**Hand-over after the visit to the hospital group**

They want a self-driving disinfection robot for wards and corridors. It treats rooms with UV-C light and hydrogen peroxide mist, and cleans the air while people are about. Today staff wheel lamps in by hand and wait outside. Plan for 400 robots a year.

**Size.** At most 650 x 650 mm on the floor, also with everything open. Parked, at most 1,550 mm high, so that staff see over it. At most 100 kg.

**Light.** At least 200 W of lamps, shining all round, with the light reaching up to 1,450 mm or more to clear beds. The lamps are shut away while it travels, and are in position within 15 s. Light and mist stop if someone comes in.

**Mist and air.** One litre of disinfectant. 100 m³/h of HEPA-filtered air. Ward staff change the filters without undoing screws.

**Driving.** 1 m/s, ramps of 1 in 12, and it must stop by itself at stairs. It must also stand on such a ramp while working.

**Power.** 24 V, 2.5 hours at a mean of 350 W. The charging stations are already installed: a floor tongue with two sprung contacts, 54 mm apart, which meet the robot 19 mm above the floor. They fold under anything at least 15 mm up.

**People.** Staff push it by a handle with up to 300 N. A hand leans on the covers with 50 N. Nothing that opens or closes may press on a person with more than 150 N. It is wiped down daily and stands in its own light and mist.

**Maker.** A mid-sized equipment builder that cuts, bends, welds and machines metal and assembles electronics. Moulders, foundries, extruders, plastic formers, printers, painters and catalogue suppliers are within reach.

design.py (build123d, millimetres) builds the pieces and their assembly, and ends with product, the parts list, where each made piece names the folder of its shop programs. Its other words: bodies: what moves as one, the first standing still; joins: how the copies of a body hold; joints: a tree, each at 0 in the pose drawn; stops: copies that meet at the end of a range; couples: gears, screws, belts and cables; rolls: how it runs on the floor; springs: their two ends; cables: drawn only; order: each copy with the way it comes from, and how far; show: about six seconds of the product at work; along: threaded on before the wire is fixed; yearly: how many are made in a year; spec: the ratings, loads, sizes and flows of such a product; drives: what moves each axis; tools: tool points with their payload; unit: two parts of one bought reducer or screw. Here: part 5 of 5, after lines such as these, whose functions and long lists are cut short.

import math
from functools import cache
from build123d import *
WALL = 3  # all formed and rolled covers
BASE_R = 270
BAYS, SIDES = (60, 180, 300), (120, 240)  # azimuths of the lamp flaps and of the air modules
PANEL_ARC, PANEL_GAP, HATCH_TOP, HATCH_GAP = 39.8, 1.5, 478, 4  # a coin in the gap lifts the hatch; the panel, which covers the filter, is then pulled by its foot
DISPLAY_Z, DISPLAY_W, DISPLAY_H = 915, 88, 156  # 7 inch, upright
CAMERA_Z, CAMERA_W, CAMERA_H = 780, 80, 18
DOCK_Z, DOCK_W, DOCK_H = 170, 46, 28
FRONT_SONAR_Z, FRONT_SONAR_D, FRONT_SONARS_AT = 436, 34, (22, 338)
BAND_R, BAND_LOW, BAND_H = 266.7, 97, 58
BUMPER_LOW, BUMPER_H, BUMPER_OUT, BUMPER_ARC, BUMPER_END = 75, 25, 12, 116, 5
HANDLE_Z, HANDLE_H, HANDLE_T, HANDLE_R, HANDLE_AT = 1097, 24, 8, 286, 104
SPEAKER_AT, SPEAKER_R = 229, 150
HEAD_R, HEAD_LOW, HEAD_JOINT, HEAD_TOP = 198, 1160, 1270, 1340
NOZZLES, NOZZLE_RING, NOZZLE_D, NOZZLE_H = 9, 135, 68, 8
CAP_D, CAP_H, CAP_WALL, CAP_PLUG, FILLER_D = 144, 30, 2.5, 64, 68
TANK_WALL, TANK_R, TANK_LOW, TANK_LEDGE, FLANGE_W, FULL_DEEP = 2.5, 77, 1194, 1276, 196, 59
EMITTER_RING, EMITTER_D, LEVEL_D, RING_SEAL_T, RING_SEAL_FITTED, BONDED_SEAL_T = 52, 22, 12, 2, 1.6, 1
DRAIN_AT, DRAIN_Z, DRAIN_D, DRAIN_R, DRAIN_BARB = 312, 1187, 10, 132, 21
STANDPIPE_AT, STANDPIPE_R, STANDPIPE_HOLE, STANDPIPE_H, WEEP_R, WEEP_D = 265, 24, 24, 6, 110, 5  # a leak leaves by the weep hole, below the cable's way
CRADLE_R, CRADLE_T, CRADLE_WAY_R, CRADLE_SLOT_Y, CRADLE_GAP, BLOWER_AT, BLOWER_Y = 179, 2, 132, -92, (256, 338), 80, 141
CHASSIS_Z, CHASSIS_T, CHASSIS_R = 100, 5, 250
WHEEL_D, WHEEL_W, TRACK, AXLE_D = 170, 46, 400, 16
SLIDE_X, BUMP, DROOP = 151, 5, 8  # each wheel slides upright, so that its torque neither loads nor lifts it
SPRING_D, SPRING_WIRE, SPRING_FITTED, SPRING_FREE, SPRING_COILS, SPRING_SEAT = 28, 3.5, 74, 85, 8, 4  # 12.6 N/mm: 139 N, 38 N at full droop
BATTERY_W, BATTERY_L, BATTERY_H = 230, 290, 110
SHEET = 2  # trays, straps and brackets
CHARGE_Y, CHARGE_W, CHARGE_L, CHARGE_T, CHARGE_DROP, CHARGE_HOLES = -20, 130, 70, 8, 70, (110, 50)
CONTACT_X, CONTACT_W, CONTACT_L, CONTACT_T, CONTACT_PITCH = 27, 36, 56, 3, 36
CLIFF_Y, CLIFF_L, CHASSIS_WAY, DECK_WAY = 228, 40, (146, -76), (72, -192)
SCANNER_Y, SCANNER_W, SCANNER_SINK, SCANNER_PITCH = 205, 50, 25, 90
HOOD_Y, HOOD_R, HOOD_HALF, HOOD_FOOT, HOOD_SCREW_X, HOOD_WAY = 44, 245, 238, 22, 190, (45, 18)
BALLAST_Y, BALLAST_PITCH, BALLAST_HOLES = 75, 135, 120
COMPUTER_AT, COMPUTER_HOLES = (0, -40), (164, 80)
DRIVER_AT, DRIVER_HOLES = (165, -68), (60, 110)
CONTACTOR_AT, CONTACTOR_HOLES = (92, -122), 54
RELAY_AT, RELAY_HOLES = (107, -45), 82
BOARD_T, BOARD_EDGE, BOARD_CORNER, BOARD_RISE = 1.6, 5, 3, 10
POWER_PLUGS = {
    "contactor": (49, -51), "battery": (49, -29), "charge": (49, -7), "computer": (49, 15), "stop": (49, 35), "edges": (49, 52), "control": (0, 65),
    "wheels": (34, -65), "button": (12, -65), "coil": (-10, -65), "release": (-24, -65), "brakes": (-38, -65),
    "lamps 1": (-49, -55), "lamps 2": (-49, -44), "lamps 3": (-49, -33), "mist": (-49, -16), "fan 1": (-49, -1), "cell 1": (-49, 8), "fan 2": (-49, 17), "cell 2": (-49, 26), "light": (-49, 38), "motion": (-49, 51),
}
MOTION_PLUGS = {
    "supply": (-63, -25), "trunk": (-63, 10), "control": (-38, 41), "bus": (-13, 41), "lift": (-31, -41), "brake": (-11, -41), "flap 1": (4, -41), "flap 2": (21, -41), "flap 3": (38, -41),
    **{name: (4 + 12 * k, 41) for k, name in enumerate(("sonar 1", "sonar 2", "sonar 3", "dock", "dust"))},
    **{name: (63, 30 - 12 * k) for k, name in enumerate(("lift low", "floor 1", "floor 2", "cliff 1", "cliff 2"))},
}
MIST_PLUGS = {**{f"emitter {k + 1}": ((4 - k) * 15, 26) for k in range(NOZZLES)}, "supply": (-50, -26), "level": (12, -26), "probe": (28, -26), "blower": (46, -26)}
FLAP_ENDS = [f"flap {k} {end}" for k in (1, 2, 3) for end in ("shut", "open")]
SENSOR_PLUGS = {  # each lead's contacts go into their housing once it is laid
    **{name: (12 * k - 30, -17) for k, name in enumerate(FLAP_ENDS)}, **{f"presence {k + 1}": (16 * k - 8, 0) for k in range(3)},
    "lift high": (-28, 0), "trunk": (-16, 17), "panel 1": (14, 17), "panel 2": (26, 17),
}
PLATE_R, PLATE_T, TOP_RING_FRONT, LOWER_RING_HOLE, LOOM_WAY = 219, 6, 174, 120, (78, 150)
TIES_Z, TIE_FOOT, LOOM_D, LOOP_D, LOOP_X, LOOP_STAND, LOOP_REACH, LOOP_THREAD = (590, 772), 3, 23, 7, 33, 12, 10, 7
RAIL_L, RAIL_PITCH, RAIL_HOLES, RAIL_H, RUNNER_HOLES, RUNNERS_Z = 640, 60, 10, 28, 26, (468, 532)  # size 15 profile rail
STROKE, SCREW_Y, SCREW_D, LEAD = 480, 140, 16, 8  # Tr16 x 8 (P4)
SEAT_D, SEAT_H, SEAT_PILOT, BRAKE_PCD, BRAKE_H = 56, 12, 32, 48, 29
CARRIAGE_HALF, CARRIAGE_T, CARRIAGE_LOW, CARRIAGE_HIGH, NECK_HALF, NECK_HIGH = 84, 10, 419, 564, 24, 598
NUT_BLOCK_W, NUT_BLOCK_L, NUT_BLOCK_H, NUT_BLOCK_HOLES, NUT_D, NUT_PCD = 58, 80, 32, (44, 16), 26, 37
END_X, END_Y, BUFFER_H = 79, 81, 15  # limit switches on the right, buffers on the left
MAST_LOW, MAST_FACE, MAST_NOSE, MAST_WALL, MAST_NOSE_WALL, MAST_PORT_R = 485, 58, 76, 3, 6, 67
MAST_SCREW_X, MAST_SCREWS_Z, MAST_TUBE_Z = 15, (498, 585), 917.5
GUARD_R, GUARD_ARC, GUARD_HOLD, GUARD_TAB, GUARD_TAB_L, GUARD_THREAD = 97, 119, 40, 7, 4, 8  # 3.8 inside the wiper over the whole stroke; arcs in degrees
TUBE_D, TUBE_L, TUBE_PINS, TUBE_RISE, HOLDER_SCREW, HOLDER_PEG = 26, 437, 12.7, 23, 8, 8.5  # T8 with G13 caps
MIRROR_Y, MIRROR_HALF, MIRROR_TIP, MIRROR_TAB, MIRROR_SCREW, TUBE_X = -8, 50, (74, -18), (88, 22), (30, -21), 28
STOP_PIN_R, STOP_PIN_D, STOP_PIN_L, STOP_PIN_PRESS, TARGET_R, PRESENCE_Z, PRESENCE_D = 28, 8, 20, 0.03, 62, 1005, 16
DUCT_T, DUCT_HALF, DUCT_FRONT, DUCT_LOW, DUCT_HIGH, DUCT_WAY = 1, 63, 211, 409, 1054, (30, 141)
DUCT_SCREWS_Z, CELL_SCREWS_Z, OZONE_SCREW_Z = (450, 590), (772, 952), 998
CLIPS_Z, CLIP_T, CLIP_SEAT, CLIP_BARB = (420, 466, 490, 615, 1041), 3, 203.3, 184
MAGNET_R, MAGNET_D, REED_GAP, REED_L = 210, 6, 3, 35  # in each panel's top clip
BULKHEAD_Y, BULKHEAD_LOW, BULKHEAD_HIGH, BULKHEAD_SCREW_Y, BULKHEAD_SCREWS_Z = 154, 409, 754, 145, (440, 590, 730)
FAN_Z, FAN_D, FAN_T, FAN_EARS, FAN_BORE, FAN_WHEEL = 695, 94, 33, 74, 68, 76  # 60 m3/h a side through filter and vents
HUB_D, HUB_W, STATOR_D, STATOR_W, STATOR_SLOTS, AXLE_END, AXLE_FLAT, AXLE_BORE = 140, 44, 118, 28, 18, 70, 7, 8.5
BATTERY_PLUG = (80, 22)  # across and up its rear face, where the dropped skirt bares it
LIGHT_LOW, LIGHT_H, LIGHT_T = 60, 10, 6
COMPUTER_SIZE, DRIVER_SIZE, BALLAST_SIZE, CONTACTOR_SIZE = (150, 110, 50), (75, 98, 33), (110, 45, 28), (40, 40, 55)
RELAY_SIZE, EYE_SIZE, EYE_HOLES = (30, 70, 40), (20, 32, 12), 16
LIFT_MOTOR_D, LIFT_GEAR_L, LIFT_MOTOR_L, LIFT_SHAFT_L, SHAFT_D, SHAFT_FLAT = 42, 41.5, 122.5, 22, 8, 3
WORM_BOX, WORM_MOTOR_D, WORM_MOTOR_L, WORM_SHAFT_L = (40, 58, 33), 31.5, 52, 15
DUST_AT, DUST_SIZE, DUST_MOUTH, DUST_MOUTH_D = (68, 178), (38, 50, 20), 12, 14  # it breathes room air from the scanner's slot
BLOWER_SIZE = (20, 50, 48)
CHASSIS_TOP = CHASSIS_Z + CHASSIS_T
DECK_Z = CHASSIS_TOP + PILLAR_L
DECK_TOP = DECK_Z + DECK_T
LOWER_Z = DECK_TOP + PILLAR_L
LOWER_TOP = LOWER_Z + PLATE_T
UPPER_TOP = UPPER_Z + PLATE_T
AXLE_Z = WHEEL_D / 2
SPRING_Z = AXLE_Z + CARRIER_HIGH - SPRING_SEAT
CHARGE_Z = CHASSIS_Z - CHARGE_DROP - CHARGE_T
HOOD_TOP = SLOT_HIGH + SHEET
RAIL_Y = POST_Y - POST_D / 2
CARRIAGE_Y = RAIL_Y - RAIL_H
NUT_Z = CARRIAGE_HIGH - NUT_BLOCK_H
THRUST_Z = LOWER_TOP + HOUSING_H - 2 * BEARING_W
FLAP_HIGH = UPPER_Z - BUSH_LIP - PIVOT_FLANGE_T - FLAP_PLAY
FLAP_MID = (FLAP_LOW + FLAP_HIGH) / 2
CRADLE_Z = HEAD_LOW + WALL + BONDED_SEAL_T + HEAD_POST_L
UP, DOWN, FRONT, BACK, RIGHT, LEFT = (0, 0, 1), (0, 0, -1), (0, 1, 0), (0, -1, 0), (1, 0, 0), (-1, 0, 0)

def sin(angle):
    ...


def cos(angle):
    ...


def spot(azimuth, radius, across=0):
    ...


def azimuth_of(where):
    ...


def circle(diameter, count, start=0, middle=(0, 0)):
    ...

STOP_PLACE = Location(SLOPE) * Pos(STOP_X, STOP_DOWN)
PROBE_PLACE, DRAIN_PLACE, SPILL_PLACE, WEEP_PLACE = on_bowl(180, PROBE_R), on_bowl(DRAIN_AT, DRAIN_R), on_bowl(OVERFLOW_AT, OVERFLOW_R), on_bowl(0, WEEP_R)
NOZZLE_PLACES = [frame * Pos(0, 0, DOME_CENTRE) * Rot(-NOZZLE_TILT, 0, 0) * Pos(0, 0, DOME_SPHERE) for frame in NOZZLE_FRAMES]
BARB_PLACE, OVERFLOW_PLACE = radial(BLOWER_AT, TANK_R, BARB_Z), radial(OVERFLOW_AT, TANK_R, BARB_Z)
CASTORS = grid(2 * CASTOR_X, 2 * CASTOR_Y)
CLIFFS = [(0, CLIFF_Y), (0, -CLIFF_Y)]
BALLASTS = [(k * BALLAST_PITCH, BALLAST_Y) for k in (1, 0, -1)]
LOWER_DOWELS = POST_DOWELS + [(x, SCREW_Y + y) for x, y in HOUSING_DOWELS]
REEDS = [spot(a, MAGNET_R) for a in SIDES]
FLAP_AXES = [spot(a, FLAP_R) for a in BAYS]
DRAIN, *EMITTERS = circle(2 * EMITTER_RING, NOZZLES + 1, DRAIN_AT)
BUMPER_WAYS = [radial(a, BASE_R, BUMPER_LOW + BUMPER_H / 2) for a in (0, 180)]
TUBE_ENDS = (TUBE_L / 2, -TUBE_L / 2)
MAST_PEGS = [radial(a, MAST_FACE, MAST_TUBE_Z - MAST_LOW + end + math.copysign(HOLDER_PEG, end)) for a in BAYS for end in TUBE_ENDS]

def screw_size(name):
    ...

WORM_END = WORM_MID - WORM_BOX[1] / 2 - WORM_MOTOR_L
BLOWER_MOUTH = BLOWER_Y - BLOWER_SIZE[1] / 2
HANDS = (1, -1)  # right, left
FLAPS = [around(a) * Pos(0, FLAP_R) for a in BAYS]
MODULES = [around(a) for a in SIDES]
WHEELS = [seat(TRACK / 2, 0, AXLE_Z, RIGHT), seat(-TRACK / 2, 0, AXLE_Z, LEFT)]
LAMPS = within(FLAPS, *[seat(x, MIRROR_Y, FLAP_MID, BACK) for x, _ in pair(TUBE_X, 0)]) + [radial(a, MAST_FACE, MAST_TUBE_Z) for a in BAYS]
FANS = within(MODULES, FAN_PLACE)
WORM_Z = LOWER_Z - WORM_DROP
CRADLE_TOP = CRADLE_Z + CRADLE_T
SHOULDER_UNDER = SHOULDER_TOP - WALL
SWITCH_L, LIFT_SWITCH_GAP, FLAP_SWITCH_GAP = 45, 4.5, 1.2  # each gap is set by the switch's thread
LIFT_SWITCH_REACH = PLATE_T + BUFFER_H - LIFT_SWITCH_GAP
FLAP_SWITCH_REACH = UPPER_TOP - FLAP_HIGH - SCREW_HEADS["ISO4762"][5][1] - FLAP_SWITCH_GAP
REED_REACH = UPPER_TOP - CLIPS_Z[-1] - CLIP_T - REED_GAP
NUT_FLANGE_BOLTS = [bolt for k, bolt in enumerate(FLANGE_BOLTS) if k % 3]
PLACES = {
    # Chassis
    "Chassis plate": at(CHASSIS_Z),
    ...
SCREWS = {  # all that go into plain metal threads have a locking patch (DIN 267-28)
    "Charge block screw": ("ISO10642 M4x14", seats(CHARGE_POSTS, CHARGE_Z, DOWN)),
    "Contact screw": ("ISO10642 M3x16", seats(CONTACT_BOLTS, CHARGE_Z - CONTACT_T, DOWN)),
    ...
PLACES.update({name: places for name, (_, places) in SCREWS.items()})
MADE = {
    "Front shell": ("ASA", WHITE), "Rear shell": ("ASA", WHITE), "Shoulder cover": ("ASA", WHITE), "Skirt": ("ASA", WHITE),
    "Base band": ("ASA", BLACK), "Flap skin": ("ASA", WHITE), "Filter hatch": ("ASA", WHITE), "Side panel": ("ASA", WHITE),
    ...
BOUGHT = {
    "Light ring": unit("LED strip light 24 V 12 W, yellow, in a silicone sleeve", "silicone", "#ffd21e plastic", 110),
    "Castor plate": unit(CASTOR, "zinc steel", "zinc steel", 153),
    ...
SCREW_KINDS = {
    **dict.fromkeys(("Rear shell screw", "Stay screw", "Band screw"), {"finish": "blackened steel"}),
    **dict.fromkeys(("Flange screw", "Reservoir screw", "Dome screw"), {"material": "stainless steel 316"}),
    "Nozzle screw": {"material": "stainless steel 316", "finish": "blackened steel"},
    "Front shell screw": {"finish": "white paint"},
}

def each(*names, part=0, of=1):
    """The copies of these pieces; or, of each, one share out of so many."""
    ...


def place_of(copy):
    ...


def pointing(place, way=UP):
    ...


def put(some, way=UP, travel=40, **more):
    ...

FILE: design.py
def fit(some, travel=None, way=UP):
    """Steps for copies that each come along an axis of their own: a screw by its length."""
    ways = {}
    for copy in some if isinstance(some, list) else each(some):
        ways.setdefault(tuple(pointing(place_of(copy), way)), []).append(copy)
    name = copy.rpartition("-")[0]
    return [step for way, alike in ways.items() for step in put(alike, way, travel or screw_size(SCREWS[name][0])[2] + 2)]


def bench(name, first, *steps):
    """A group that is built aside, on its first copy."""
    return [{"group": name, "steps": [{"put": first}, *[step for some in steps for step in some]]}]


def joined(some, to, how):
    """Each copy with its share of the others."""
    return [[copy, to[k * len(to) // len(some)], how] for k, copy in enumerate(some)]


HAND_NAMES = ("right", "left")
FLAP_NAMES = ("right flap", "rear flap", "left flap")
FLAP_PIECES = ("Flap motor shaft", "Slip clutch", "Clutch screw", "Flap plate", "Flap pivot", "Pivot screw", "Stop pin", "Target screw", "Reflector", "Reflector screw", "Presence sensor", "Presence nut", "Cable liner", "Flap skin", "Flap rib")
LAMP_PIECES = ("Lamp holder", "Holder screw", "UV lamp")
TOP_PIECES = (
    "Runner", "Runner screw", "Carriage", "Nut block", "Nut block screw", "Loop tie", "Lead nut", "Lead nut screw", "Mast", "Mast screw", "Mast collar", "Collar screw", "Mast guard", "Guard screw",
    "Head plate", "Head plate screw", "Head bowl", "Head band", "Bowl grommet", "Peroxide probe", "Sensor nut", "Post seal", "Head post", "Cradle", "Cradle nut", "Mist board", "Blower", "Blower screw",
    "Reservoir", "Reservoir screw", "Mist emitter", "Emitter seal", "Emitter nut", "Level sensor", "Floor seal", "Drain elbow", "Drain hose", "Drain coupling",
    "Barb grommet", "Hose barb", "Air hose", "Overflow elbow", "Overflow hose", "Overflow valve", "Overflow nut", "Tank seal", "Flange spacer", "Flange screw", "Flange nut",
    "Manifold", "Manifold insert", "Filler seal", "Mist hose", "Head dome", "Dome screw", "Nozzle", "Nozzle screw", "Nozzle insert",
)


def lamps(*numbers, pieces=LAMP_PIECES):
    return [copy for k in numbers for copy in each(*pieces, part=k, of=len(LAMPS))]


BODIES = {
    "frame": ["Chassis plate-1"],
    **{f"{hand} carrier": each("Wheel carrier", "Wheel runner", "Carrier screw", "Hub stator", "Axle screw", part=k, of=2) for k, hand in enumerate(HAND_NAMES)},
    **{f"{hand} wheel": each("Hub rotor", "Tyre", part=k, of=2) for k, hand in enumerate(HAND_NAMES)},
    **{f"castor {k + 1} {what}": [f"Castor {what}-{k + 1}"] for k in range(len(CASTORS)) for what in ("fork", "wheel")},
    "top": each(*TOP_PIECES) + lamps(6, 7, 8) + each("Board post", "Board screw", part=3, of=4) + each("Tie screw", part=2, of=3),
    "lift screw": each("Lead screw", "Lift motor shaft", "Coupling", "Coupling screw", "Lock nut", "Thrust bearing inner ring", "Top bearing inner ring", "Brake disc"),
    **{name: each(*FLAP_PIECES, part=k, of=3) + lamps(2 * k, 2 * k + 1) for k, name in enumerate(FLAP_NAMES)},
    **{f"{hand} fan": [f"Fan rotor-{k + 1}"] for k, hand in enumerate(HAND_NAMES)},
    "stop button": ["Stop button head-1"],
    "cap": ["Filler cap-1"],
}

JOINS = [
    # Plastic on plastic is cemented. On metal, and under bought units, "glue" is elastic adhesive or foam tape
    # Grommets and pads snap in with a lip that isn't drawn, and clinch nuts and studs are swaged in: "press"
    ["Chassis ring-1", "Chassis plate-1", "weld"],
    *joined(each("Light ring"), each("Chassis ring"), "glue"),
    *joined(each("Droop pad"), each("Chassis plate"), "press"),
    *joined(each("Bump pad"), each("Spring guide"), "press"),
    *joined(each("Base band", "Bumper"), each("Skirt"), "glue"),
    *joined(each("Strap pad"), each("Battery strap"), "glue"),
    *joined(each("Foot stud", "Castor stud", "Chassis grommet"), each("Chassis plate"), "press"),
    *joined(each("Deck nut", "Tab nut", "Deck grommet"), each("Deck"), "press"),
    *joined(each("Bracket nut"), each("Scanner bracket"), "press"),
    *joined(each("Hood nut", "Hood grommet"), each("Scanner hood"), "press"),
    *joined(each("Cradle nut"), each("Cradle"), "press"),
    *joined(each("Cable liner"), each("Flap pivot")[1::2], "press"),
    *joined(each("Flap bush"), each("Lower ring", "Top ring"), "press"),
    *joined(each("Thrust bearing inner ring", "Top bearing inner ring"), each("Lead screw"), "press"),
    *joined(each("Lamp holder"), each("UV lamp"), "clamp"),
    *joined(each("Stop pin"), each("Flap plate")[::2], "press"),
    *joined(each("Loom grommet"), each("Lower ring", "Top ring"), "press"),
    *joined(each("Ring grommet"), each("Lower ring"), "press"),
    *joined(each("Dowel")[: len(LOWER_DOWELS)], each("Lower ring"), "press"),
    *joined(each("Dowel")[len(LOWER_DOWELS) :], each("Top ring"), "press"),
    *joined(each("Bulkhead grommet"), each("Fan bulkhead"), "press"),
    *joined(each("Flap plate"), each("Flap skin"), "glue"),
    *joined(each("Flap rib"), each("Flap skin"), "glue"),
    ["Dust sensor-1", "Scanner hood-1", "glue"],
    *joined(each("Floor pad", "Roof pad"), each("Lower ring", "Top ring"), "glue"),
    *joined(each("Filter gasket"), each("Fan bulkhead"), "glue"),
    *joined(each("Panel seal"), each("Side panel"), "glue"),
    *joined(each("Panel clip"), [f"Filter hatch-{k}" if z < HATCH_TOP else f"Side panel-{k}" for k in (1, 2) for z in CLIPS_Z], "glue"),
    *joined(each("Panel clip"), each("Air duct"), "snap"),
    *joined(each("Panel magnet"), each("Panel clip")[len(CLIPS_Z) - 1 :: len(CLIPS_Z)], "glue"),
    *joined(each("Shell hook"), each("Front shell", "Rear shell"), "glue"),
    *joined(each("Shell lug", "Lap strip", "Display", "Camera"), each("Front shell"), "glue"),
    *joined(each("Dock receiver", "Rating plate"), each("Rear shell"), "glue"),
    *joined(each("Shoulder lip", "Wiper", "Loudspeaker"), each("Shoulder cover"), "glue"),
    ["Head band-1", "Head bowl-1", "glue"],
    ["Bowl grommet-1", "Head bowl-1", "press"],
    *joined(each("Barb grommet"), each("Reservoir"), "press"),
    *joined(each("Hose barb", "Overflow elbow"), each("Barb grommet"), "press"),
    *joined(each("Hose barb", "Blower", "Overflow elbow", "Overflow valve", "Drain elbow", "Drain coupling"), each("Air hose", "Overflow hose", "Drain hose"), "press"),
    *joined(each("Mist hose"), each("Manifold"), "press"),
    *joined(each("Mist hose"), each("Nozzle"), "press"),
    *joined(each("Nozzle insert"), each("Head dome"), "press"),
    *joined(each("Manifold insert", "Filler seal"), each("Manifold"), "press"),
]


def lamp_steps(*numbers):
    steps = []
    for k in numbers:
        tube = PLACES["UV lamp"][k]
        steps += fit(lamps(k, pieces=["Lamp holder"]), 10) + fit(lamps(k, pieces=["Holder screw"]))
        steps += put(lamps(k, pieces=["UV lamp"]), pointing(LAMPS[k]), 30, turn={"at": tuple(tube.position), "axis": UP, "angle": 90})
    return steps


def wheel_steps(k):
    def own(*names):
        return each(*names, part=k, of=2)

    return [
        *bench(
            f"wheel {k + 1}", own("Wheel post"), put(own("Wheel rail"), BACK), fit(own("Wheel rail screw")), put(own("Wheel runner"), UP, 100),
            put(own("Wheel carrier"), BACK), fit(own("Carrier screw")), put(own("Hub stator", "Hub rotor", "Tyre"), (HANDS[k], 0, 0), 45), fit(own("Axle screw")),
        ),
        *put([f"@wheel {k + 1}"], UP, 110),
        *fit(each("Wheel post screw", part=k, of=4)),
    ]


def flap_drive_steps(k):
    def own(*names):
        return each(*names, part=k, of=3)

    return [
        *bench(f"flap drive {k + 1}", own("Motor bracket"), put(own("Flap motor", "Flap motor shaft"), DOWN), fit(own("Flap motor screw")), put(own("Slip clutch")), fit(own("Clutch screw")[:1])),
        *put([f"@flap drive {k + 1}"], DOWN),
        *fit(own("Motor bracket screw")),
    ]


def flap_steps(k):
    def own(*names):
        return each(*names, part=k, of=3)

    low, high = own("Flap plate")
    return [
        *bench(
            f"flap {k + 1}", own("Reflector"), put([low], DOWN), put([high]), fit(own("Reflector screw")), fit(own("Flap pivot"), 10), fit(own("Pivot screw")),
            put(own("Stop pin"), DOWN), put(own("Cable liner"), UP, 45), fit(own("Target screw")), fit(own("Presence sensor"), 20), fit(own("Presence nut"), 20), lamp_steps(2 * k, 2 * k + 1),
        ),
        *put([f"@flap {k + 1}"], UP, 680),
        *fit(own("Clutch screw")[1:]),
    ]


def air_steps(k):
    def own(*names):
        return each(*names, part=k, of=2)

    outward = pointing(MODULES[k], FRONT)
    return [
        *bench(
            f"fan {k + 1}", own("Fan bulkhead"), put(own("Bulkhead grommet")), put(own("Filter gasket"), outward, 50), put(own("Filter shelf"), outward), fit(own("Shelf screw")),
            put(own("Fan frame", "Fan rotor"), outward, 70), fit(own("Fan screw")),
        ),
        *bench(f"duct {k + 1}", own("Air duct"), put([f"@fan {k + 1}"], outward, 100), fit(own("Bulkhead screw"))),
        *put([f"@duct {k + 1}"], UP, 660),
        *fit(own("Duct screw")),
        *put(own("Plasma cell", "Ozone filter"), outward, 100),
        *fit(own("Cell screw")),
    ]


def panel_steps(k):
    outward, inward = pointing(MODULES[k], FRONT), pointing(MODULES[k], BACK)
    clips = each("Panel clip", part=k, of=2)
    return [
        *bench(f"hatch {k + 1}", [f"Filter hatch-{k + 1}"], put(clips[:2], inward)),
        *bench(f"panel {k + 1}", [f"Side panel-{k + 1}"], put(clips[2:], inward), put([f"Panel magnet-{k + 1}"]), put([f"Panel seal-{k + 1}"], inward)),
        *put([f"HEPA filter-{k + 1}"], outward, 60),
        *put([f"@hatch {k + 1}"], outward, 50),
        *put([f"@panel {k + 1}"], outward, 50),
    ]


def skin_steps(k):
    ribs, outward = each("Flap rib", part=k, of=3), pointing(FLAPS[k], FRONT)
    return [*bench(f"skin {k + 1}", [f"Flap skin-{k + 1}"], fit(ribs, 20, BACK)), *put([f"@skin {k + 1}"], outward, 50)]


def lower(name):
    return each(name, part=0, of=2)


def upper(name):
    return each(name, part=1, of=2)


ORDER = [
    # Chassis
    {"put": ["Chassis plate-1"]},
    *put("Chassis ring", DOWN),
    *put(each("Castor stud", "Chassis grommet")),
    *put(each("Foot stud", "Cliff sensor"), DOWN),
    *put("Light ring", DOWN, 60),
    *[step for k in range(len(CASTORS)) for step in put(each("Castor plate", "Castor fork", "Castor wheel", part=k, of=len(CASTORS)), DOWN, 100)],
    *[{"put": each("Castor nut")[k::4], "path": [(0, 0, -12), (hand * 8, 0, 0), (0, 0, -90)]} for k, hand in enumerate((1, 1, -1, -1))],  # round the fork
    *put("Charge post", DOWN, 90),
    *bench("contacts", each("Charge block"), put("Charge pad", DOWN), fit("Contact screw"), put("Contact nut")),
    *put(["@contacts"], DOWN),
    *fit("Charge block screw"),
    *put(lower("Pillar")),
    *put("Droop pad"),
    *wheel_steps(0),
    *wheel_steps(1),
    *put("Battery tray", UP, 160),
    *bench("front strap", lower("Battery strap"), put(lower("Strap pad"), DOWN)),
    *put(["@front strap"]),
    *fit(each("Strap screw")[::2]),
    *put("Skirt lug"),
    *fit("Skirt lug screw"),
    # Deck
    *put("Wheel spring"),
    *fit("Pillar stud"),
    *bench("scanner", each("Scanner bracket"), put("Bracket nut", DOWN), put("Laser scanner"), fit("Scanner screw")),
    *bench("deck", each("Deck"), put("Deck nut", DOWN), fit("Tab nut", 10), put("Deck grommet"), put("Spring guide", DOWN), fit("Guide screw"), put("Bump pad", DOWN), put(["@scanner"], DOWN, 60), fit("Scanner bracket screw")),
    *put(["@deck"], UP, 130),
    *put(upper("Pillar")),
    *fit(upper("Wheel post screw")),
    *bench("hood", each("Scanner hood"), put("Hood nut", DOWN), fit("Hood grommet", 10), put("Dust sensor"), fit("Floor sensor", 20), fit("Floor sensor screw")),
    *put(["@hood"], UP, 150),
    *fit("Hood screw"),
    *put(each("Ballast", "Computer", "Wheel driver", "Contactor", "Edge relay")),
    *fit("Box screw"),
    *put(each("Board post")[:8]),
    *put(each("Power board", "Motion board")),
    *fit(each("Board screw")[:8]),
    # Column
    *bench("nut block", each("Nut block"), fit("Loop tie", 20), fit(each("Tie screw")[4:])),
    *bench(
        "screw", each("Bearing block"), *[put([f"Thrust bearing inner ring-{k}", f"Thrust bearing outer ring-{k}"]) for k in (1, 2)],
        put("Lead screw"), put("Lock nut", DOWN, 50), put("Bearing cap", UP, 630), fit("Bearing cap screw"), put("Lead nut", UP, 580), put(["@nut block"], UP, 580), fit("Lead nut screw"),
        put(each("Top bearing inner ring", "Top bearing outer ring")),  # the screw's foot stands on an anvil in the coupling's room; the top ring passes over the bearing
    ),
    *bench(
        "mast", each("Mast"), put("Mast collar", UP, 510), fit("Collar screw"), lamp_steps(6, 7, 8), put("Head plate"), fit("Head plate screw"),
        [{"put": [guard], "path": [(0, 0, 2 * GUARD_TAB_L), (*spot(a, 60), 0)]} for guard, a in zip(each("Mast guard"), BAYS)], fit("Guard screw"),
    ),
    *bench(
        "column", each("Lower ring"), put(lower("Flap bush") + each("Ring grommet") + lower("Loom grommet") + each("Dowel")[: len(LOWER_DOWELS)]), put(each("Lift motor", "Lift motor shaft"), DOWN), fit("Lift motor screw"), put("Coupling"),
        put(["@screw"], UP, 50), fit("Bearing block screw"), fit("Coupling screw"), put("Post"), fit(lower("Post screw")), put("Mullion"), fit(lower("Mullion screw")), put("Floor pad"),
        *map(flap_drive_steps, range(3)),
        put(lower("Buffer")), put(lower("Lift switch"), DOWN), put("Rail", BACK), fit("Rail screw"), put(each("Runner")[::2], UP, 620), put(each("Runner")[1::2], UP, 560),
        put("Carriage", UP, 680), fit("Nut block screw"), fit("Runner screw"), put(["@mast"], UP, 620), fit("Mast screw"), fit("Loom tie", 20), fit(each("Tie screw")[:4]),
    ),
    *put(["@column"], UP, 130),
    *fit("Pillar screw"),
    *[step for k in range(3) for step in flap_steps(k)],
    *air_steps(0),
    *air_steps(1),

    *bench(
        "top ring", each("Top ring"), put(upper("Flap bush") + each("Dowel")[len(LOWER_DOWELS) :], DOWN), put(upper("Buffer") + each("Roof pad"), DOWN),
        put(upper("Lift switch") + upper("Loom grommet") + each("Flap switch", "Panel switch")), put("Handle block"), fit("Handle block screw"), put("Shoulder post"),
        put(each("Board post", part=2, of=4)), put("Sensor board"), fit(each("Board screw", part=2, of=4)),
    ),
    *put(["@top ring"], UP, 120),
    *fit(upper("Post screw") + upper("Mullion screw")),
    *put("Brake seat"),
    *put(each("Brake", "Brake disc")),
    *fit("Brake screw"),
    # Battery and skin
    *put("Battery", BACK, 420),
    *bench("rear strap", upper("Battery strap"), put(upper("Strap pad"), DOWN)),
    *put(["@rear strap"], BACK, 160),
    *fit(each("Strap screw")[1::2]),
    *bench("skirt", each("Skirt"), put("Base band"), fit("Bumper", 40, FRONT)),
    *put(["@skirt"], DOWN, 160),
    *fit("Band screw"),
    *bench(
        "front shell", each("Front shell"), fit(each("Shell lug", "Lap strip") + lower("Shell hook"), 20, BACK), fit(each("Display", "Camera"), 20, DOWN),
        fit(each("Stop button body", "Stop button head"), 20), fit("Stop button nut", 20, DOWN), fit("Stop button contacts", 20, DOWN), fit("Front sonar", 30), fit(each("Fitting nut")[:2], 25),
    ),
    *bench(
        "rear shell", each("Rear shell"), fit(upper("Shell hook"), 20, BACK), put("Dock receiver", FRONT), put("Rating plate", BACK),
        fit(each("Power button", "Brake release switch", "Rear sonar"), 30), fit(each("Fitting nut")[2:], 25), put("Handle stay", BACK), fit("Inner stay screw"),
    ),
    *put(["@front shell"], FRONT, 290),
    *put(["@rear shell"], BACK, 290),
    *fit(each("Front shell screw", "Rear shell screw")),
    *fit("Shell lug screw"),
    *put("Handle", BACK, 200),
    *fit("Handle screw"),
    *fit("Stay screw"),
    *[step for k in range(3) for step in skin_steps(k)],
    *panel_steps(0),
    *panel_steps(1),
    *bench("shoulder", each("Shoulder cover"), put(each("Shoulder lip", "Wiper", "Loudspeaker"), DOWN)),
    *put(["@shoulder"]),
    *fit("Shoulder cover screw"),
    # Head
    *bench(
        "bowl", each("Head bowl"), put("Head band"), put("Bowl grommet"), fit(each("Peroxide probe", "Overflow valve"), 30), fit("Drain coupling", 20, DOWN), fit(lower("Sensor nut") + each("Overflow nut"), 25),
    ),
    *put(["@bowl"]),
    *put("Post seal"),
    *put(lower("Head post")),
    *bench("cradle", each("Cradle"), put("Cradle nut", DOWN), put(each("Board post", part=3, of=4)), put("Mist board"), fit(each("Board screw", part=3, of=4))),
    *put(["@cradle"], UP, 80),
    *put(upper("Head post")),
    *bench("manifold", each("Manifold"), put("Manifold insert", DOWN), put("Filler seal")),
    *bench(
        "tank", each("Reservoir"), put(each("Emitter seal", "Floor seal"), DOWN), put(each("Mist emitter", "Drain elbow"), DOWN), put("Level sensor", DOWN, 80), put(each("Emitter nut") + upper("Sensor nut"), UP, 70),
        fit("Barb grommet", 10), fit(each("Hose barb", "Overflow elbow"), 30, DOWN), put(each("Tank seal", "Flange spacer")), put(["@manifold"]),
        *[put([nut], (*spot(azimuth_of(bolt), 1), 0)) for nut, bolt in zip(each("Flange nut"), NUT_FLANGE_BOLTS)], fit("Flange screw"), fit("Air hose", 30), fit("Mist hose", 20, FRONT),
    ),
    *put(["@tank"], UP, 120),
    *fit("Reservoir screw"),
    {"put": ["Blower-1"], "path": [(*spot(BLOWER_AT, 12), 0), (0, 0, 110)]},  # its outlet is pushed into the hose
    *fit("Blower screw"),
    *put("Drain hose", UP, 100),  # both hoses are bent on to their barbs by hand, through the cradle's gap
    {"put": ["Overflow hose-1"], "in_place": "threaded"},
    *bench("dome", each("Head dome"), fit("Nozzle insert", 10, DOWN)),
    *put(["@dome"], UP, 80),
    *fit("Dome screw"),
    *fit("Nozzle", 15),
    *fit("Nozzle screw"),
    *put("Filler cap"),
]


# ======================================================================== Axes

FLAP_TURN = 180


def hinge(name, on, where, axis, **more):
    return {"name": name, "type": "hinge", "on": on, "moves": name, "at": tuple(where), "axis": axis, **more}


JOINTS = [
    *[{"name": f"{hand} carrier", "type": "slide", "on": "frame", "moves": f"{hand} carrier", "at": tuple(PLACES["Wheel runner"][k].position), "axis": UP, "range": [-DROOP, BUMP]} for k, hand in enumerate(HAND_NAMES)],
    *[hinge(f"{hand} wheel", f"{hand} carrier", WHEELS[k].position, LEFT) for k, hand in enumerate(HAND_NAMES)],
    *[hinge(f"castor {k + 1} fork", "frame", place.position, UP) for k, place in enumerate(PLACES["Castor fork"])],
    *[hinge(f"castor {k + 1} wheel", f"castor {k + 1} fork", place.position, LEFT) for k, place in enumerate(PLACES["Castor wheel"])],
    {"name": "lift", "type": "slide", "on": "frame", "moves": "top", "at": (0, RAIL_Y, RUNNERS_Z[0]), "axis": UP, "range": [0, STROKE]},
    hinge("lift screw", "frame", (0, SCREW_Y, THRUST_Z), UP),
    *[hinge(name, "frame", (*FLAP_AXES[k], LOWER_TOP), DOWN, range=[0, FLAP_TURN]) for k, name in enumerate(FLAP_NAMES)],
    *[hinge(f"{hand} fan", "frame", FANS[k].position, pointing(FANS[k])) for k, hand in enumerate(HAND_NAMES)],
    {"name": "stop button", "type": "slide", "on": "frame", "moves": "stop button", "at": tuple(STOP_PLACE.position), "axis": pointing(STOP_PLACE, DOWN), "range": [0, 5], "holds_by": ["Stop button head-1", "Stop button body-1"]},
    {"name": "cap", "type": "slide", "on": "top", "moves": "cap", "at": (0, 0, HEAD_TOP), "axis": UP, "range": [0, 30], "loose": True},
]

DRIVES = [
    *[{"joint": f"{hand} wheel", "by": [f"Hub stator-{k + 1}", f"Hub rotor-{k + 1}"], "rated": 6.5, "peak": 13, "speed": 675, "brake": True} for k, hand in enumerate(HAND_NAMES)],  # held to 1 m/s; the motors could turn at 810
    {"joint": "lift", "by": ["Lift motor-1", "Lift motor shaft-1"], "rated": 250, "peak": 250, "speed": 40, "brake": True},  # 0.8 N m on a lead of 8 at 40 %; the controller limits it to this going up, as the bridge's 3.6 A would give 370
    *[{"joint": name, "by": [f"Flap motor-{k + 1}", f"Flap motor shaft-{k + 1}"], "rated": 1.5, "peak": 1.5, "speed": 60} for k, name in enumerate(FLAP_NAMES)],  # the clutch slips at 1.5 N m
    *[{"joint": f"{hand} fan", "by": [f"Fan frame-{k + 1}", f"Fan rotor-{k + 1}"], "rated": 0.033, "peak": 0.05, "speed": 40800} for k, hand in enumerate(HAND_NAMES)],
]


# ======================================================================== Cables

UNDER_DECK = DECK_Z - 24


def wire(d, *runs, finish="black rubber"):
    """A cable by its runs (body, corners). Corners are rounded; from one run to the next it hangs free."""
    through = []
    for body, corners in runs:
        corners = [Vector(corner) for corner in corners]
        legs = [b - a for a, b in zip(corners, corners[1:])]
        room = [leg.length * (0.97 if k in (0, len(legs) - 1) else 0.49) for k, leg in enumerate(legs)]
        points = [(corners[0], legs[0])]
        for k, (before, after) in enumerate(zip(legs, legs[1:])):
            reach = min(room[k], room[k + 1], max(d, 4 * d * math.tan(math.radians(before.get_angle(after) / 2))))
            points += [(corners[k + 1] - before.normalized() * reach, before), (corners[k + 1] + after.normalized() * reach, after)]
        through += [[body, tuple(point), tuple(way.normalized())] for point, way in [*points, (corners[-1], legs[-1])]]
    return {"d": d, "finish": finish, "through": through}


def fixed(d, *corners, **more):
    return wire(d, ("frame", corners), **more)


def point(place, x=0, y=0, z=0):
    return tuple((place * Pos(x, y, z)).position)


def plug(board, name, x=0, y=0):
    plugs = {"Power board": POWER_PLUGS, "Motion board": MOTION_PLUGS, "Mist board": MIST_PLUGS, "Sensor board": SENSOR_PLUGS}[board]
    return point(PLACES[board][0], plugs[name][0] + x, plugs[name][1] + y, BOARD_T)


def power(name, x=0, y=0):
    return plug("Power board", name, x, y)


def motion(name, x=0, y=0):
    return plug("Motion board", name, x, y)


def above(where, z):
    return (*where[:2], z)


def rise(start, z):
    return [start, above(start, z)]


def drop(z, end):
    return [above(end, z), end]


def lane(way, k, count, radius):
    """One of the places side by side in a cable hole."""
    return circle(2 * radius, count, 0, way)[k]


def circling(start, end, radius, z):
    """Corners round the robot's axis between two azimuths."""
    steps = max(1, round(abs(end - start) / 25))
    return [(*spot(start + (end - start) * k / steps, radius), z) for k in range(steps + 1)]


def chassis_way(hand, k, low):
    """Up through the chassis, and across above the battery."""
    return [above(lane((hand * CHASSIS_WAY[0], CHASSIS_WAY[1]), k, 3, 7), z) for z in (low, UNDER_DECK + 6 * k)]


def deck_way(k, corners, high, end):
    """From these corners up through the deck, and down to the end."""
    return [*corners, *[above(lane(DECK_WAY, k, 12, 15), z) for z in (corners[-1][2], high)], *drop(high, end)]


def loom(hand, k, low, high):
    """Up the column beside a front post; the thick cable lies in the middle."""
    way = (hand * LOOM_WAY[0], LOOM_WAY[1])
    return [above(way if k is None else lane(way, k, 8, 7.5), z) for z in (low, high)]


def riser(start, hand, k, high):
    """From a plug across under the lower ring, and up a loom."""
    low = LOWER_Z - 34 + 2 * k
    return [*rise(start, low), (hand * (34 + 2 * k), 40, low), (hand * (34 + 2 * k), 100, low), *loom(hand, k, low, high)]


def low_riser(start, *way):
    """The same from a plug under the rear flap's drive."""
    return [*rise(start, 308), *riser((start[0], -70, 308), *way)]


def over_top_ring(corners, end, radius):
    """From these corners round the back of the mast, and down to the end."""
    z = corners[-1][2]
    return [*corners, *circling(azimuth_of(corners[-1]), azimuth_of(end), radius, z)[1:-1], *drop(z, end)]


def to_sensor_board(name, start, k):
    return over_top_ring(rise(start, UPPER_TOP + 48 + 3 * (k % 4)), plug("Sensor board", name), 152 + 4 * (k // 4))


def computer(x, y):
    return (COMPUTER_AT[0] + x, COMPUTER_AT[1] + y, DECK_TOP + COMPUTER_SIZE[2])


def driver(x, y):
    return (DRIVER_AT[0] + x, DRIVER_AT[1] + y, DECK_TOP + DRIVER_SIZE[2])


def contactor(x, y=0):
    return (CONTACTOR_AT[0] + x, CONTACTOR_AT[1] + y, DECK_TOP + CONTACTOR_SIZE[2] + (0 if y else 6))


def relay(y):
    return (RELAY_AT[0], RELAY_AT[1] + y, DECK_TOP + RELAY_SIZE[2])


def hop(d, start, end, z, **more):
    """A lead from one plug over to another."""
    return fixed(d, *rise(start, z), *drop(z, end), **more)


def tail(name, depth, k=0):
    """A lead's first two corners, out of the back of a fitting."""
    return [point(PLACES[name][k], z=-depth - reach) for reach in (0, 16)]


def ballast(k, x, side, out):
    """A lead's first two corners, out of the front (1) or the back (-1) of a ballast."""
    return [(BALLASTS[k][0] + x, BALLAST_Y + side * (BALLAST_SIZE[1] / 2 + reach), HOOD_TOP + BALLAST_SIZE[2] / 2) for reach in (0, out)]


def supply_cables():
    """Cores: battery, contactor and wheels 6 mm2; each ballast 1 mm2 behind 5 A; motion 1.5 mm2 behind 7.5 A."""
    plug_y, plug_z = -BATTERY_L / 2 - 12, CHASSIS_TOP + SHEET + BATTERY_PLUG[1]
    poles = ((1, "red rubber"), (-1, "black rubber"))
    pads = [rise((hand * CONTACT_X, CHARGE_Y - CONTACT_PITCH / 2, CHARGE_Z + 13), 66) for hand in HANDS]
    return [
        *[fixed(6, *deck_way(6 - side, [(BATTERY_PLUG[0] + 4 * side, plug_y, plug_z)] + [(BATTERY_PLUG[0] + 4 * side, plug_y - 22, plug_z)], 316 + 4 * side, power("battery", 0, -3.6 * side)), finish=colour) for side, colour in poles],
        *[hop(6, contactor(11 * side), power("contactor", 0, 3.6 * side), 374 + 4 * side, finish="red rubber") for side in HANDS],
        *[hop(6, power("wheels", -3.6 * side), driver(4 * side, -40), 384 + 4 * side, finish=colour) for side, colour in poles],
        hop(3, contactor(-12, 14), power("coil"), 366),
        *[fixed(4, *deck_way(way, [*pad, (hand * 40, -70, 66), *chassis_way(hand, 1, 66)], 310 + 2 * hand, power("charge", 0, 2.5 * hand))) for hand, way, pad in zip(HANDS, (1, 10), pads)],
        hop(4, power("computer"), computer(-65, 0), 322),
        hop(6, power("motion"), motion("supply"), 330),
        hop(6, power("control"), motion("control"), 316),
        hop(4, power("edges"), relay(25), 318, finish="yellow rubber"),
        hop(3, power("brakes"), driver(0, -25), 312),
        *[fixed(5, *rise(power(f"lamps {k + 1}"), 309 + 6 * k), (-160 + 8 * k, 0, 309 + 6 * k), *ballast(k, 0, -1, 24)[::-1]) for k in range(3)],
    ]


def base_cables():
    gap, corner = BAND_R - 10, 150
    cables = []
    for k, hand in enumerate(HANDS):
        axle, inner = hand * (TRACK / 2 - AXLE_END), hand * 100
        low = AXLE_Z - 5
        cables.append(wire(
            7, (f"{HAND_NAMES[k]} carrier", [(axle + hand * 8, 0, AXLE_Z), (axle - hand * 4, 0, AXLE_Z)]),
            ("frame", deck_way(11 * k, [(inner, -30, low), (inner, -55, low), *chassis_way(hand, 0, low)], 340 + 8 * k, driver(0, 30 * k - 10))),
        ))
        (_, y), low = CLIFFS[k], CHASSIS_Z - 12
        cables.append(fixed(2.5, *deck_way(2 + 7 * k, [(hand * 6, y, low), (hand * 30, y, low), (hand * 30, -62, low), (hand * 80, -62, low), *chassis_way(hand, 2, low)], 296 + 3 * k, motion(f"cliff {k + 1}"))))
        eye = [point(PLACES["Floor sensor"][k], -hand * (EYE_SIZE[0] / 2 + reach), -10, EYE_SIZE[2] / 2) for reach in (0, 20)]
        between, z = hand * BALLAST_PITCH / 2, eye[0][2] + 4
        cables.append(fixed(2.5, *eye, (between, eye[0][1], z), (between, 35, z), (between, 20, 313), *drop(313, motion(f"floor {k + 1}"))))
        cables.append(fixed(2.5, *low_riser(motion(f"sonar {k + 1}"), hand, (1, 7)[k], FRONT_SONAR_Z), *tail("Front sonar", 18, k)[::-1]))
    front, rear = [[point(way), point(way, z=gap - BASE_R)] for way in BUMPER_WAYS]
    edge = (*spot(corner + 3, CHASSIS_R + 3), LIGHT_LOW + LIGHT_H)
    dock = (0, 14 - BASE_R, DOCK_Z + DOCK_H / 2 - 0.2)
    return cables + [
        fixed(2.5, *deck_way(3, [*front, *circling(0, corner - 2, gap, 130), (*spot(corner - 2, gap), UNDER_DECK)], 324, relay(-10))),
        fixed(2.5, *deck_way(4, [rear[0], *circling(180, 165, gap, rear[1][2]), (*spot(corner, gap), rear[1][2]), (*spot(corner, gap), UNDER_DECK)], 320, relay(-25))),
        fixed(2.5, *deck_way(6, rise(edge, UNDER_DECK), 306, power("light"))),
        fixed(2.5, *rise(dock, DECK_TOP + 12), (0, -215, 290), *drop(290, motion("dock"))),
        fixed(2.5, *tail("Rear sonar", 18), *drop(293, motion("sonar 3"))),
        fixed(2.5, *tail("Power button", 26), (60, -155, 304), *drop(304, power("button"))),
        fixed(3, *tail("Brake release switch", 26), (-115, -130, 298), *drop(298, power("release"))),
        fixed(4, (0, SCANNER_Y - SCANNER_W / 2, DECK_TOP + 4), (0, 162, DECK_TOP + 4), (HOOD_WAY[0], 130, DECK_TOP + HOOD_WAY[1]), (HOOD_WAY[0], COMPUTER_AT[1] + COMPUTER_SIZE[1] / 2, DECK_TOP + HOOD_WAY[1]), finish="blue rubber"),
        hop(3, computer(70, 0), driver(-18, 0), 322, finish="violet rubber"),
        hop(3, computer(-40, -45), motion("bus"), 318, finish="violet rubber"),
    ]


def drive_cables():
    side = (-LIFT_MOTOR_D / 2, SCREW_Y, LOWER_Z - 60)
    tails = [[point(flap, 0, WORM_END - 2.4 - reach, WORM_Z - WORM_BOX[2] / 2) for reach in (0, 25)] for flap in FLAPS]
    brake = (SEAT_D / 2, SCREW_Y, UPPER_TOP + SEAT_H + 20)
    switch = SWITCH_L - LIFT_SWITCH_REACH
    return [
        fixed(5, side, (-45, *side[1:]), (-45, 0, side[2]), *drop(side[2], motion("lift"))),
        *[fixed(3, *tail, above(tail[1], 317), *drop(317, motion(f"flap {k + 1}"))) for k, tail in enumerate(tails)],
        fixed(3, *low_riser(motion("brake"), 1, 7, brake[2]), brake),
        fixed(3, *rise(motion("lift low"), 352), (40, 60, 352), *drop(352, (END_X, END_Y, LOWER_Z - switch))),
        fixed(3, *to_sensor_board("lift high", (END_X, END_Y, UPPER_TOP + switch), 3)),
        fixed(6, *over_top_ring(riser(motion("trunk"), 1, 2, UPPER_TOP + 78), plug("Sensor board", "trunk"), 160), finish="grey rubber"),
    ]


def flap_cables():
    """Lamp and sensor leads, sheathed in PTFE against the UV, go down each upper pivot, where they twist."""
    cables = []
    for k, flap in enumerate(FLAPS):
        for n, side in enumerate(HANDS):
            hand, slot, z = (1, -side, -1)[k], 5 if k == 1 else 3 + n, UPPER_TOP + 62 + 4 * n
            slot = slot if hand > 0 else 8 - slot
            up = [*ballast(1 - hand, 8 * hand * (n + 2 * (k == 1)) - 45 * hand, 1, 30), *loom(hand, slot, HOOD_TOP + 40, z)]
            pegs = [[point(flap, side * TUBE_X, y, FLAP_MID + end + math.copysign(HOLDER_PEG, end)) for y in (MIRROR_Y + 3, MIRROR_Y + 18)] for end in TUBE_ENDS]
            bore = [point(flap, 1.55 * side, 0.9, z) for z in (UPPER_TOP + 25, FLAP_HIGH, FLAP_HIGH - 25)]
            cables += [
                wire(3, ("frame", over_top_ring(up, bore[0], 140 + 4 * n)), (FLAP_NAMES[k], [*bore[1:], above(pegs[0][1], FLAP_HIGH - 55), *pegs[0][::-1]]), finish="white plastic"),
                wire(2, (FLAP_NAMES[k], [*pegs[0], *pegs[1][::-1]]), finish="white plastic"),
                fixed(3, *to_sensor_board(FLAP_ENDS[2 * k + n], point(flap, side * TARGET_R, 0, UPPER_TOP + SWITCH_L - FLAP_SWITCH_REACH), 2 * k + n)),
            ]
        eye = [point(flap, 0, -1.9, FLAP_HIGH), point(flap, 0, -1.9, FLAP_HIGH - 15), point(flap, 0, 20, FLAP_HIGH - 25), point(flap, 0, 20, PRESENCE_Z), point(flap, 0, MIRROR_Y + 18, PRESENCE_Z)]
        cables.append(wire(2, ("frame", to_sensor_board(f"presence {k + 1}", point(flap, 0, -1.9, UPPER_TOP + 25), 6 + k)[::-1]), (FLAP_NAMES[k], eye)))
    return cables


def air_cables():
    (across, out), over, front = DUCT_WAY, BULKHEAD_HIGH + 16, BULKHEAD_Y + FAN_T / 2
    cables = []
    for k, module in enumerate(MODULES):
        def way(name, side, low, high):
            return [*rise(power(f"{name} {k + 1}"), low), *[point(module, across + 1.55 * side, out, z) for z in (low, high)]]

        cables += [
            fixed(3, *way("cell", 1, 378 + 4 * k, CELL_SCREWS_Z[0] + 12)),
            fixed(3, *way("fan", -1, 370 + 4 * k, over), *drop(over, point(module, -FAN_D / 2 * sin(30), front, FAN_Z + FAN_D / 2 * cos(30)))),
            fixed(2.5, *to_sensor_board(f"panel {k + 1}", (*REEDS[k], UPPER_TOP + REED_L - REED_REACH), 9 + k)),
        ]
    return cables + [fixed(3, *rise(motion("dust"), 335), (45, 110, 335), *drop(335, (DUST_AT[0] - 12, DUST_AT[1], HOOD_TOP + DUST_SIZE[2])))]


def skin_cables():
    display, camera = [[point(place, x, 0, -WALL - depth - reach) for reach in (30, 0)] for place, x, depth in zip(PLACES["Display"] + PLACES["Camera"], (-40, -40), (12, 25))]
    stop = [point(STOP_PLACE, 14, 5, -47 - reach) for reach in (18, 0)]
    speaker = (*spot(SPEAKER_AT, SPEAKER_R), SHOULDER_UNDER - 16)
    return [
        fixed(4, *riser(computer(-30, 45), -1, 1, DISPLAY_Z), *display),
        fixed(4, *riser(computer(-40, 45), -1, 0, CAMERA_Z - 40), *camera),
        fixed(4, *riser(power("stop"), 1, 0, stop[0][2] - 35), *stop, finish="yellow rubber"),
        fixed(2.5, *over_top_ring(riser(computer(-50, 45), -1, 6, UPPER_TOP + 40), above(speaker, UPPER_TOP + 40), 165)[:-1], speaker),
    ]


def rolling(d, hand, source, end, **more):
    """Up a loom, down in a rolling loop between two ties to the carriage, over it and up inside the mast."""
    hang, over, under = NUT_Z + STROKE / 2, CARRIAGE_HIGH + 6, MAST_LOW - 40
    frame = [*source, *loom(hand, None, source[-1][2], hang + 50), *drop(hang + 50, (hand * 82, 198, hang))]
    top = [*rise((hand * LOOP_X, CARRIAGE_Y + NUT_BLOCK_L + LOOP_STAND, NUT_Z), over), (hand * LOOP_X, 96, over), *[(hand * 39, 60, z) for z in (over, under)], above(end[0], under), *end]
    return wire(d, ("frame", frame), ("top", top), **more)


def mast_cables():
    branch = (12, 5, MAST_TUBE_Z)
    floor, high = HEAD_LOW + 13.5, CRADLE_TOP + 40
    head = [(*spot(STANDPIPE_AT, STANDPIPE_R - 7), floor), *rise((*spot(STANDPIPE_AT, 112), floor), high), *drop(high, plug("Mist board", "supply"))]
    return [
        rolling(LOOP_D, 1, ballast(1, 45, 1, 25), [branch], finish="white plastic"),
        rolling(6, -1, [*rise(power("mist"), 384), (-44, 40, 384), (-44, 100, 384)], head),
        *[wire(2, ("top", [branch, *[point(peg, z=-depth) for depth in (25, 3)]]), finish="white plastic") for peg in [Pos(0, 0, MAST_LOW) * place for place in MAST_PEGS]],
    ]


def head_cables():
    """All plugs lie outside the tank's flange, where a hand reaches them until the dome goes on."""
    floor, high = TANK_LOW - 8, CRADLE_TOP + 28
    hole = spot(SIDES[0], CRADLE_WAY_R)

    def from_tank(azimuth, radius, end, x, z):
        turn = (azimuth - DRAIN_AT) % 360 + DRAIN_AT - 360
        bow = circling(turn, 140 if turn < 180 else 220, 74, floor) if abs(turn - 180) > 50 else [(*spot(azimuth, 74), floor)]
        return wire(2, ("top", [(*spot(azimuth, radius), floor), *bow, *[(x, CRADLE_SLOT_Y, level) for level in (floor, z)], *drop(z, end)]))

    ends = [plug("Mist board", f"emitter {k + 1}") for k in range(NOZZLES)]
    probe = [point(PROBE_PLACE, z=-depth) for depth in (20, 27)]
    blower = point(PLACES["Blower"][0], BLOWER_SIZE[0] / 2, 20, 10)
    return [
        *[from_tank(azimuth_of(emitter), EMITTER_RING + EMITTER_D / 2 + 3, end, 0.85 * end[0], high) for emitter, end in zip(EMITTERS, ends)],
        from_tank(150, LEVEL_D / 2 + 3, plug("Mist board", "level"), 7, high + 4),
        wire(2, ("top", [*probe, (hole[0] - 5, hole[1] - 10, probe[1][2] - 4), (hole[0] - 5, hole[1] - 10, high + 8), *drop(high + 8, plug("Mist board", "probe"))])),
        wire(2, ("top", [blower, *circling(BLOWER_AT + 15, 135, 158, blower[2]), *drop(high, plug("Mist board", "blower"))])),
    ]


CABLES = supply_cables() + base_cables() + drive_cables() + flap_cables() + air_cables() + skin_cables() + mast_cables() + head_cables()

product = {
    "name": "Hospital disinfection robot",
    "yearly": 400,
    "pieces": {
        **{name: {"folder": name.lower().replace(" ", "_"), "material": material, "finish": finish} for name, (material, finish) in MADE.items()},
        **BOUGHT,
        **{name: {"bought": standard, **SCREW_KINDS.get(name, {})} for name, (standard, _) in SCREWS.items()},
    },
    "bodies": BODIES,
    "joins": JOINS,
    "joints": JOINTS,
    "stops": [
        *[{"joint": f"{hand} carrier", "at": end, "between": [f"Wheel carrier-{k + 1}", f"{pad} pad-{k + 1}"]} for k, hand in enumerate(HAND_NAMES) for end, pad in ((BUMP, "Bump"), (-DROOP, "Droop"))],
        {"joint": "lift", "at": 0, "between": ["Carriage-1", "Buffer-1"]},
        {"joint": "lift", "at": STROKE, "between": ["Carriage-1", "Buffer-2"]},
        *[{"joint": name, "at": angle, "between": [f"Stop pin-{k + 1}", "Lower ring-1"]} for k, name in enumerate(FLAP_NAMES) for angle in (0, FLAP_TURN)],
    ],
    "couples": [{"follows": "lift screw", "drive": "lift", "ratio": -360 / LEAD, "between": ["Lead screw-1", "Lead nut-1"], "unit": True}],
    "springs": [{"copy": f"Wheel spring-{k + 1}", "from": ["frame", (HANDS[k] * SLIDE_X, 0, SPRING_Z + SPRING_FITTED)], "to": [f"{hand} carrier", (HANDS[k] * SLIDE_X, 0, SPRING_Z)]} for k, hand in enumerate(HAND_NAMES)],
    "rolls": {"along": FRONT, "wheels": [*[[f"{hand} wheel", f"Tyre-{k + 1}"] for k, hand in enumerate(HAND_NAMES)], *[[f"castor {k + 1} wheel", f"Castor wheel-{k + 1}"] for k in range(len(CASTORS))]]},
    "drives": DRIVES,
    "tools": [{"on": "Reservoir-1", "at": (0, 0, CRADLE_Z), "payload_kg": 1}],
    # Rails
    #   Battery, 24 V 40 A (main fuse in the pack): two cores of 6 mm2 to the power board; charged with 5 A from the pads, through diodes.
    #   Brake release, 24 V 2 A, straight from the battery: its switch frees both wheel brakes and opens the stop loop. The controls shut down with a tenth of the charge left for it.
    #   Controls, 24 V 4 A, behind the power button: stop loop, edge relay, step-down converter, and the motion board's logic and sensors by the control cable.
    #   12 V 3 A, from that converter: computer, and from it display, camera (USB), scanner (Ethernet) and loudspeaker.
    #   Switched, 24 V, behind the contactor: wheels 30 A, lamps 3 x 5 A, motion 7.5 A, mist 5 A, air 2 x 3 A, light ring 2 A.
    #     A diode across the contactor returns the wheels' braking current to the battery while it is open.
    #   Stop loop, in series with the contactor's coil: stop button, brake release switch, edge relay, and the controller's output.
    #   5 V, 3.3 V and 12 V for sensors and gates are made on the motion and mist boards.
    # Drives
    #   Hub motors with encoders and brakes: wheel driver (2 x 15 A), by a 7 mm cable through each hollow axle; CAN from the computer.
    #   Lift motor and encoder: bridge of 3.6 A on the motion board, by a 5 mm cable. Its brake: an output there, by the right loom.
    #   Flap motors: three bridges of 1.4 A on the motion board, by a 3 mm cable each.
    #   Fans and plasma cells: the air branch, by a 3 mm cable each. Blower and nine emitters: mist board, fed by the left rolling loop.
    #   UV lamps: three ballasts, each with its own fuse and lead; their leads run through the flaps' upper pivots, and by the right rolling loop into the mast.
    # Inputs, each lead on a socket of its own; a guard's broken lead reads as danger
    #   Edge relay: both safety edges. Power board: stop button (right loom), power button and brake release switch.
    #   Motion board: cliff and floor sensors, three sonars, docking receiver, dust sensor and the lower lift switch.
    #   Sensor board, by one trunk up the right loom: flap switches and the upper lift switch; the presence sensors in series, which hold the relay of lamps and mist;
    #     the panel switches in series, which lie in the line that turns the air branch on.
    #   Mist board: level probe (low and full) and peroxide probe, reported by CAN.
    "cables": CABLES,
    "order": ORDER,
    "show": [
        {"move": {"roll": 500}, "seconds": 1.5},
        {"move": {"lift": STROKE, **dict.fromkeys(FLAP_NAMES, FLAP_TURN)}, "seconds": 2.5},
        {"light": True, "move": {f"{hand} fan": 1080 for hand in HAND_NAMES}, "seconds": 1.5, "steady": True},
        {"light": False, "move": {"lift": 0, **dict.fromkeys(FLAP_NAMES, 0)}, "seconds": 2},
    ],
    "spec": {
        "size": [2 * BASE_R, HANDLE_R + HANDLE_T / 2 + BASE_R + BUMPER_OUT, HEAD_TOP + CAP_H],
        "grams": 80000,
        "volts": 24,
        "watts": 350,
        "run_hours": 2.5,
        "loads": [{"on": "Handle-1", "newtons": 300, "way": FRONT, "at": (0, -HANDLE_R, HANDLE_Z)}],
        "flows": [{"of": "air", "bar": 0.002, "in": point(BARB_PLACE, z=BLOWER_MOUTH - TANK_R), "out": point(NOZZLE_PLACES[0]), "bore": 6}],  # the blower carries the mist out; one of nine outlets
    },
}
